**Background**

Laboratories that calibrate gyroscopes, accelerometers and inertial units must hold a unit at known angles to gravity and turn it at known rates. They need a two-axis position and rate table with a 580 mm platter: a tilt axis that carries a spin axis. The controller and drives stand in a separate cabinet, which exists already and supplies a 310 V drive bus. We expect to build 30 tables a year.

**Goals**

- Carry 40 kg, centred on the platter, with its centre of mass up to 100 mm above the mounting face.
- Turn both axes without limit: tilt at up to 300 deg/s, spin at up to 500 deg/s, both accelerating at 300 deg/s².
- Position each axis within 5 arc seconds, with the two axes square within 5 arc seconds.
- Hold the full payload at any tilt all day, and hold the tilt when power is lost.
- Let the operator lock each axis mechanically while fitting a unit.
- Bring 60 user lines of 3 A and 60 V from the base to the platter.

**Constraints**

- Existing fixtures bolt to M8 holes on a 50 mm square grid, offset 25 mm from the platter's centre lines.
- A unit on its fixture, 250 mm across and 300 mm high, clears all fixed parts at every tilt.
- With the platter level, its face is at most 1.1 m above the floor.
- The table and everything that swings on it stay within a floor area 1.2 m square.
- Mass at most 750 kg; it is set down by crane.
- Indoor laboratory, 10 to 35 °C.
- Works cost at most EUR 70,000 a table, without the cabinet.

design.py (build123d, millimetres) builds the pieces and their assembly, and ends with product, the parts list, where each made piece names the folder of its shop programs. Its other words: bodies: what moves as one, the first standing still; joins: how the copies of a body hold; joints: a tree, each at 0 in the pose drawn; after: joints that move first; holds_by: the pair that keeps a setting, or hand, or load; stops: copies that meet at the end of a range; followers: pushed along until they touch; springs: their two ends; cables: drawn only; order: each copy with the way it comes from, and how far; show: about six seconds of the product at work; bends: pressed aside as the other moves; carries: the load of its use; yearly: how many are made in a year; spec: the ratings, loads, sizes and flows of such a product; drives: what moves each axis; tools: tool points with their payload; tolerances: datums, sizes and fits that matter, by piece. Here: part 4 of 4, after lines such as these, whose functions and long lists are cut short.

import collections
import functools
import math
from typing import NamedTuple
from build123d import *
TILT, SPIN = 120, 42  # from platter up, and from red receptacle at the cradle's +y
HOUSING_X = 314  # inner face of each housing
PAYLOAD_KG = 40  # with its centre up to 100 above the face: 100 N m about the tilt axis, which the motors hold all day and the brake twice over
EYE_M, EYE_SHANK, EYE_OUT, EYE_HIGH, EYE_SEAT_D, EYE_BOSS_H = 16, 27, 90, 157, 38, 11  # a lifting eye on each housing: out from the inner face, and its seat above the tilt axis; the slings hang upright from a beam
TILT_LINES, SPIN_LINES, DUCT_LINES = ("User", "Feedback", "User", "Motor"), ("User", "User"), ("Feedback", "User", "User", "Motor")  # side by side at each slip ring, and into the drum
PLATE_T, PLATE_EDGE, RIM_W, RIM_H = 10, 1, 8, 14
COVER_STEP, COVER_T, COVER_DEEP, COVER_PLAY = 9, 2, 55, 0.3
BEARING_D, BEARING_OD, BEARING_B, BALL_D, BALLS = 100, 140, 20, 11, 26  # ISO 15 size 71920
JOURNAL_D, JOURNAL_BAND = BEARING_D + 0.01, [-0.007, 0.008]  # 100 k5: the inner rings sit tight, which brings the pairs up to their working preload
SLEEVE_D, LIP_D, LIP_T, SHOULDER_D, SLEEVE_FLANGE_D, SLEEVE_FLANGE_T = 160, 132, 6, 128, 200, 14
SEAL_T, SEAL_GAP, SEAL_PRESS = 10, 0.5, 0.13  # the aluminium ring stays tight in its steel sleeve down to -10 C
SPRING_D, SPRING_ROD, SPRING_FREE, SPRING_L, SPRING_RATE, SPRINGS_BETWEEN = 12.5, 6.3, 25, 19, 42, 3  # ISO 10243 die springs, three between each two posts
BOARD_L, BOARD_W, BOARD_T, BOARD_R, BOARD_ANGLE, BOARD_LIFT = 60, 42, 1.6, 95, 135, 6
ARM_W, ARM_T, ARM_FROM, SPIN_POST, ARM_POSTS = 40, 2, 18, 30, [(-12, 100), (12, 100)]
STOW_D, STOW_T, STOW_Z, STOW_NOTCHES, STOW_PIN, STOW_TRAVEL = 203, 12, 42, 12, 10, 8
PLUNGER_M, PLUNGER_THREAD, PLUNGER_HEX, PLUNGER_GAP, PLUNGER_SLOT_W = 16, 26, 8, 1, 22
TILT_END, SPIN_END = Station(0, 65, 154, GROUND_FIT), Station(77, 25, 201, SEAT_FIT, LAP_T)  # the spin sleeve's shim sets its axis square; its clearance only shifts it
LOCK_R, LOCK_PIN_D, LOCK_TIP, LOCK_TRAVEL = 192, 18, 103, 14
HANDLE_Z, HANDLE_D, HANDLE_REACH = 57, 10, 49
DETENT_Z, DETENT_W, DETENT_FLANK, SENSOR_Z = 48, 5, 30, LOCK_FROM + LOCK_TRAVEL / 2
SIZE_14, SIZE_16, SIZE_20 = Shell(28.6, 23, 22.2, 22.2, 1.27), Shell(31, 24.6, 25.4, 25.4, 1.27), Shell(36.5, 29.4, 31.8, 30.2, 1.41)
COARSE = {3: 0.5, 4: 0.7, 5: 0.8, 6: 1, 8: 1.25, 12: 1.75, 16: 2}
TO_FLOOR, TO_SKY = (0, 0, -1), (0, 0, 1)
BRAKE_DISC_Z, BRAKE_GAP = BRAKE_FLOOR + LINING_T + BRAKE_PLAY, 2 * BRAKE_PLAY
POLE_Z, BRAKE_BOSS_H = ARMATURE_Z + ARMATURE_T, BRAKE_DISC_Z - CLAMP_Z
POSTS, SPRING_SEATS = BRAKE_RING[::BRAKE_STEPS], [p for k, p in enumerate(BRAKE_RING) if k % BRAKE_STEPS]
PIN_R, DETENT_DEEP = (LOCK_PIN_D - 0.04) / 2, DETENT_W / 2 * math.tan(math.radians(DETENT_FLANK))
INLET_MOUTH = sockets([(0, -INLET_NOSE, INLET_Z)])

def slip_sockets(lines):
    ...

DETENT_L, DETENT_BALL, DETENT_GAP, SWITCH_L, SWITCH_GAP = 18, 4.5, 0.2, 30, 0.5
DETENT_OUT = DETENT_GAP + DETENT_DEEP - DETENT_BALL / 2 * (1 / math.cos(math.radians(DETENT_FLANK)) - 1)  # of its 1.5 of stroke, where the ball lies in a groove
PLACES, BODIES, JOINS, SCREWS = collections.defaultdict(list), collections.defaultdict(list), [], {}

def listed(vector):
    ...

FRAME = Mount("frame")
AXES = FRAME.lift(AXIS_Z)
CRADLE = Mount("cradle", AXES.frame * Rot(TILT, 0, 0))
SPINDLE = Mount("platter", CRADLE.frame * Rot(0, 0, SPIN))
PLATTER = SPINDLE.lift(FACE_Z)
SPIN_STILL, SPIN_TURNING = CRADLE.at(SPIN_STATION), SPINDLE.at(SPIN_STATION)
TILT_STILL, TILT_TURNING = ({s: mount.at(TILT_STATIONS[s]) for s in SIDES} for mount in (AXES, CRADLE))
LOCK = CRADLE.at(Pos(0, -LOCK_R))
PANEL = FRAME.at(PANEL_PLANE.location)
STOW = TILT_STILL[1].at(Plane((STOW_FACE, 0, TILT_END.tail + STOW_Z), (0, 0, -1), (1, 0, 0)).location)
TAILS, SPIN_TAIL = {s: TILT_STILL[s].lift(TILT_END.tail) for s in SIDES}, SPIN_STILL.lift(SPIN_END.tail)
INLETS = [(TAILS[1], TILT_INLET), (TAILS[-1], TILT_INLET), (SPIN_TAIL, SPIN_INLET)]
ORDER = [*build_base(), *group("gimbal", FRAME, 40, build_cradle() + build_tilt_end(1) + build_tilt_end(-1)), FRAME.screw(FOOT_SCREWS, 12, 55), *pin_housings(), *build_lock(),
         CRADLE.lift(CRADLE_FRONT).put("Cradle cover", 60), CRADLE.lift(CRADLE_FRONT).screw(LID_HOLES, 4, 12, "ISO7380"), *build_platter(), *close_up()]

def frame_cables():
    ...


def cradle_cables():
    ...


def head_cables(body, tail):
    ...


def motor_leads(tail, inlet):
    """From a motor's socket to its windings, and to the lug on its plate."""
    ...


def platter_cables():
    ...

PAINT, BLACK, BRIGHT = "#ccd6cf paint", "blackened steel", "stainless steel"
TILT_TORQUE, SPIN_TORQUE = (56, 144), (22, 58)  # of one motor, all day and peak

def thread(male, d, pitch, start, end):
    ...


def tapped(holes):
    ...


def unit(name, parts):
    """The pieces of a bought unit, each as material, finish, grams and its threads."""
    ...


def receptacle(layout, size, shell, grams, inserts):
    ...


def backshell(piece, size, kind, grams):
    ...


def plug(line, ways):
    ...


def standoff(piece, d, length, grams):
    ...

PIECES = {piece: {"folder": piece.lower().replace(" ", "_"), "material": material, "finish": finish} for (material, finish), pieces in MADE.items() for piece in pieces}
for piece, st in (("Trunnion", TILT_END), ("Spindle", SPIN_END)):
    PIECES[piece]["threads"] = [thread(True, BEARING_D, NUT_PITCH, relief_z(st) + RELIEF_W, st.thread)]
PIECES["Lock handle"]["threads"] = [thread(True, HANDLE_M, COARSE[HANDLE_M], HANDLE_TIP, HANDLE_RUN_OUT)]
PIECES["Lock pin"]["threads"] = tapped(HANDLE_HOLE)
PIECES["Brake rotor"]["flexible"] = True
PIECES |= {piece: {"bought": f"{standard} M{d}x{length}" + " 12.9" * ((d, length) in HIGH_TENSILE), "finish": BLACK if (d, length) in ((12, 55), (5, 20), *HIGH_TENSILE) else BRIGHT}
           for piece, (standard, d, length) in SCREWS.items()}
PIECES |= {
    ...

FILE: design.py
    **unit(f"die spring ISO 10243, heavy load, for a {SPRING_D} hole, free length {SPRING_FREE}, {SPRING_RATE} N/mm, {SPRING_RATE * (SPRING_FREE - SPRING_L)} N at {SPRING_L}", {"Brake spring": ("spring steel", "red paint", 8)}),
    **unit("potted magnet coil 175 x 139 x 12, 530 turns of 0.56 mm, 18 ohm, 16 V 14 W, 48 V for 0.5 s, with lead", {"Brake coil": ("copper, potted", "copper", 576)}),
    **unit("absolute optical encoder ring 114 x 86 x 8", {"Encoder ring": ("stainless steel", "polished steel", 265)}),
    **unit("absolute optical encoder read head 5 V 1.25 W, 26 bit BiSS, with screened lead and plug", {"Read head": ("aluminium", "black", 22)}),
    **unit("slip ring, 84 ways, 60 of 3 A, 6 of 10 A 400 V, 18 for signals and screens, with four sockets and plugged leads", {
        "Tilt slip ring shell": ("aluminium", "black", 800), "Tilt slip ring shaft": ("stainless steel, aluminium head", BRIGHT, 450, *tapped(slip_sockets(TILT_LINES)))}),
    **unit("slip ring, 64 ways, 60 of 3 A, 2 of 10 A for earth, 2 for screens, with two sockets and a docking socket", {
        "Spin slip ring shell": ("aluminium", "black", 850), "Spin slip ring shaft": ("stainless steel, aluminium head", BRIGHT, 400, *tapped(slip_sockets(SPIN_LINES)))}),
    **unit("floating docking plug, keyed, 64 ways of 5 A, earth first", {"Platter plug": ("aluminium and PBT", "black", 110)}),
    **unit("angled motor socket M16x0.75, keyed, pin contacts, 4 of 14 A 400 V and 4 of 3 A", {"Motor socket": ("zinc and PBT", "nickel", 70, *tapped(INLET_MOUTH))}),
    **plug("Motor", "4 of 14 A 400 V and 4 of 3 A"), **plug("User", "30 of 3.5 A"), **plug("Feedback", "14 of 3 A"),
    **unit("index plunger M16x1.5, pin 10, travel 8, with rest position and 24 V position switch", {
        "Stow plunger body": ("zinc steel", "zinc steel", 38, thread(True, PLUNGER_M, 1.5, -1, -PLUNGER_THREAD)), "Stow plunger pin": ("steel pin, blackened, with a pa6 knob", "black", 38)}),
    **unit("ball plunger M8 x 18, socket, steel, 15 to 30 N", {"Detent body": ("mild steel", BLACK, 5.4, thread(True, 8, COARSE[8], -DETENT_L, 0)), "Detent ball": ("hardened steel", "hardened steel", 0.37)}),
    **unit("inductive proximity switch M8x1 x 30, 24 V PNP, flush, range 2 mm", {"Lock switch": ("brass", "nickel", 9, thread(True, 8, 1, -SWITCH_L, 0))}),
    **unit("square flange box receptacle MIL-DTL-26482 20-41S, plain back, 41 sockets of 7.5 A", {
        "Receptacle shell": ("aluminium", "black", 20), **{f"{colour} insert": ("PBT", f"{colour.lower()} plastic", 22) for colour in ("Red", "Blue")}}),
    **receptacle("20-41P, 41 pins of 7.5 A", SIZE_20, "User shell", 20, {"Red pin insert": "red", "Blue pin insert": "blue"}),
    **receptacle("20-16P, 16 pins of 13 A, 600 V", SIZE_20, "Power shell", 20, {"Power insert": "black"}),
    **receptacle("16-8P, 8 pins of 13 A, 600 V", SIZE_16, "Spin power shell", 13, {"Spin power insert": "black"}),
    **receptacle("14-19P, key N, 19 pins of 7.5 A", SIZE_14, "Feedback shell", 10, {"Black insert": "black"}),
    **receptacle("14-19PW, key W, 19 pins of 7.5 A", SIZE_14, "Spin feedback shell", 10, {"Spin feedback insert": "black"}),
    **backshell("User backshell", SIZE_20, "shell size 20, for 11 mm", 32), **backshell("Power backshell", SIZE_20, "shell size 20, for two of 10 mm and an earth wire", 30),
    **backshell("Spin power backshell", SIZE_16, "shell size 16, for 10 mm", 24), **backshell("Feedback backshell", SIZE_14, "shell size 14, for 6 mm", 20),
    **unit("wedge levelling mount 160 x 80 x 65, 20 kN", {
        "Mount sole": ("cast iron", "grey paint", 1330), "Mount wedge": ("cast iron", "dark grey paint", 2500), "Mount top": ("cast iron", "grey paint", 1380), "Mount screw": ("steel", "zinc steel", 205)}),
    **unit("eye bolt DIN580 M16, 700 kg, steel C15E, zinc-plated", {"Eye bolt": ("forged steel C15E", "zinc steel", 273, thread(True, EYE_M, COARSE[EYE_M], -EYE_SHANK, 0))}),
    **unit("cushioned cable clamp for 28 mm, M5", {"Large clip band": ("zinc steel", "zinc steel", 10.2), "Large clip liner": ("rubber", "black rubber", 2.8)}),
    **unit("cushioned cable clamp for 16 mm, M5", {"Small clip band": ("zinc steel", "zinc steel", 6.9), "Small clip liner": ("rubber", "black rubber", 1.7)}),
    **unit("bare ring terminal 6 mm2, M6", {"Earth lug": ("copper, tinned", "tin", 2.1)}),
    **unit("bare ring terminal 2.5 mm2, M4", {"Plate earth lug": ("copper, tinned", "tin", 1.2)}),
    **standoff("Board post", 3, BOARD_LIFT, 1.4), **standoff("Spin arm post", 4, SPIN_POST, 10.8)}
CENTRE = listed(AXES.point())
# Pieces that share two dowels in round holes are screwed together, drilled and reamed through both, and marked as a pair. Where one keeps the dowels, the undersize reamer
# goes through both, and the other's holes are opened to the full size once they are parted.
REAMED_TOGETHER = [("Tilt housing", "Housing shim"), ("Housing shim", "Base"), ("Tilt housing", "Base"), ("Trunnion", "Tilt rotor hub"), ("Spindle", "Spin rotor hub"),
                   ("Tilt rotor hub", "Brake hub"), ("Tilt rotor hub", "Encoder hub"), ("Spin rotor hub", "Encoder hub"), ("Encoder hub", "Stow disc")]
CLOSE_FITS = [(("Trunnion", "Spindle"), JOURNAL_D, SEAL_T + BEARING_B / 2, JOURNAL_BAND), (("Labyrinth ring",), LIP_D + SEAL_PRESS, LIP_T / 2, "h7"),
              (("Tilt sleeve", "Floating sleeve", "Spin sleeve"), LIP_D, LIP_T / 2, "H7")]  # pieces, diameter, its place along the axis, and its band

product = {
    "name": "Two-axis position and rate table, 580 mm platter",
    "yearly": 30,
    "pieces": PIECES,
    "bodies": dict(BODIES),
    "joins": JOINS,
    "tolerances": {**{piece: {"features": [{"at": [d / 2, 0, z], "size": band}]} for pieces, d, z, band in CLOSE_FITS for piece in pieces},
                   "together": [list(pair) for pair in REAMED_TOGETHER]},
    "joints": [
        {"name": "tilt", "type": "hinge", "on": "frame", "moves": "cradle", "at": CENTRE, "axis": [1, 0, 0]},
        {"name": "spin", "type": "hinge", "on": "cradle", "moves": "platter", "at": CENTRE, "axis": CRADLE.way()},
        {"name": "lock", "type": "slide", "on": "cradle", "moves": "lock pin", "at": listed(LOCK.point(0, 0, HANDLE_Z)), "axis": LOCK.way(), "range": [0, LOCK_TRAVEL],
         "after": {"spin": -90 - SPIN}, "holds_by": ["Detent ball-1", "Lock pin-1"]},
        {"name": "detent", "type": "slide", "on": "cradle", "moves": "detent ball", "at": listed(LOCK.point(0, PIN_R, DETENT_Z)), "axis": LOCK.way((0, 1, 0)), "range": [0, round(DETENT_OUT, 2)]},
        {"name": "stow", "type": "slide", "on": "frame", "moves": "stow pin", "at": listed(STOW.point()), "axis": STOW.way(TO_FLOOR), "range": [0, STOW_TRAVEL],
         "holds_by": ["Stow plunger pin-1", "Stow plunger body-1"]},
        {"name": "brake", "type": "slide", "on": "frame", "moves": "armature", "at": listed(TAILS[-1].point(z=POLE_Z)), "axis": TAILS[-1].way(TO_FLOOR), "range": [0, BRAKE_GAP]}],
    "stops": [*[{"joint": "lock", "at": at, "between": ["Lock handle-1", "Lock body-1"]} for at in (0, LOCK_TRAVEL)],
              {"joint": "stow", "at": STOW_TRAVEL, "between": ["Stow plunger pin-1", "Stow plunger body-1"]},
              {"joint": "brake", "at": 0, "between": ["Brake armature-1", "Brake body-1"]}, {"joint": "brake", "at": BRAKE_GAP, "between": ["Brake lining-2", "Brake rotor-1"]}],
    "bends": [["Brake rotor-1", "Brake lining-2"]],  # by its play, until it lies on the plate's lining, which then takes the springs' force
    "springs": [{"copy": f"Brake spring-{n}", "from": ["frame", listed(TAILS[-1].point(x, y, z + SPRING_L))], "to": ["armature", listed(TAILS[-1].point(x, y, z))]} for n, (x, y, z) in enumerate(SPRING_SEATS, 1)],
    "followers": [{"joint": "detent", "between": ["Detent ball-1", "Lock pin-1"], "toward": -1}],
    "drives": [{"joint": "tilt", "by": ["Tilt stator-1", "Tilt rotor-1"], "rated": 2 * TILT_TORQUE[0], "peak": 2 * TILT_TORQUE[1], "speed": 300, "brake": True},
               {"joint": "spin", "by": ["Spin stator-1", "Spin rotor-1"], "rated": SPIN_TORQUE[0], "peak": SPIN_TORQUE[1], "speed": 500, "brake": False}],
    # The stacks balance the bare platter. For long runs a fixture brings its own balance plates, which go on the stacks' threads; motors and brake are rated for the payload without them.
    "tools": [{"on": "Platter-1", "at": listed(PLATTER.point()), "payload_kg": PAYLOAD_KG}],
    "carries": [{"on": ["Platter-1"], "newtons": 10 * PAYLOAD_KG}],
    # The control cabinet stands apart, on 220 V 50 Hz. It holds the mains switch, the fuses of every rail, the three servo drives and the supplies;
    #     its stop button, and the door of the guard that the table runs behind, stop both axes, drop the tilt brake and then cut the drives. Without mains the brake drops by itself.
    # 310 V bus, 34 A peak: tilt drives - tilt power receptacle - a cable and plug to each tilt motor's socket (5 A, 13 A peak, with its thermistor pair);
    #     spin drive - spin power receptacle - plug - tilt slip ring - plug - spin motor's socket (3 A, 8 A peak, with its thermistor pair).
    # 48 V, 2.7 A for half a second and then 16 V, 0.9 A: the brake's supply, switched by the tilt drive, with a varistor across it - tilt power receptacle - second pair of the left motor's cable
    #     - its socket - brake coil. It lifts only once the motors carry the load.
    # 5 V, 0.5 A an axis: encoder inputs - feedback receptacles - (spin: tilt slip ring) - junction board and its fuse - two absolute read heads, which give the motors their angle at power-up.
    # 24 V, 20 mA an axis: inputs - feedback receptacles - junction board - stow pin switch (tilt), lock switch (spin). A pin that is in blocks motion, but its drive may hold;
    #     the stow pin goes in and out while the brake carries the load. The spin counts as locked only if its bolt is in and its encoder reads the bush's angle; elsewhere that is an alarm.
    # 60 user lines of 3 A and 60 V, fused in the cabinet: red and blue receptacles of the panel - plugs - tilt slip ring - plugs - spin slip ring - platter plug - red and blue receptacles of the platter.
    # Earth: tilt power receptacle - the screw under the deck; a core of each motor cable - the lug on that motor's plate (spin: through the tilt slip ring);
    #     the spin plate's second lug - spin slip ring - platter plug - the lug under the platter. Screens run through plugs and slip rings; the encoders' end on the boards' posts.
    "cables": [*frame_cables(), *head_cables("frame", TAILS[1]), *cradle_cables(), *head_cables("cradle", SPIN_TAIL), *platter_cables(), *[lead for place in INLETS for lead in motor_leads(*place)]],
    "order": ORDER,  # screws, plungers, the switch and the weights' studs are set with medium thread-locker, and each weight is drawn up to 20 N m with a strap wrench; the eye bolts are only tightened
    "show": [{"move": {"tilt": -TILT}, "seconds": 1.6}, {"move": {"spin": 360}, "seconds": 1.5, "steady": True}, {"move": {"tilt": 180 - TILT}, "seconds": 1.9},
             {"move": {"tilt": 270 - TILT, "spin": 450}, "seconds": 1.5, "steady": True}, {"move": {"brake": BRAKE_GAP}, "seconds": 0.2}],
    "spec": {"grams": 657000,
             "size": [2 * (HOUSING_X + TILT_END.tail + PLATE_T + COVER_DEEP + COVER_T), None, None], "mates": [["Platter-1", "M8"]], "volts": 310},
}
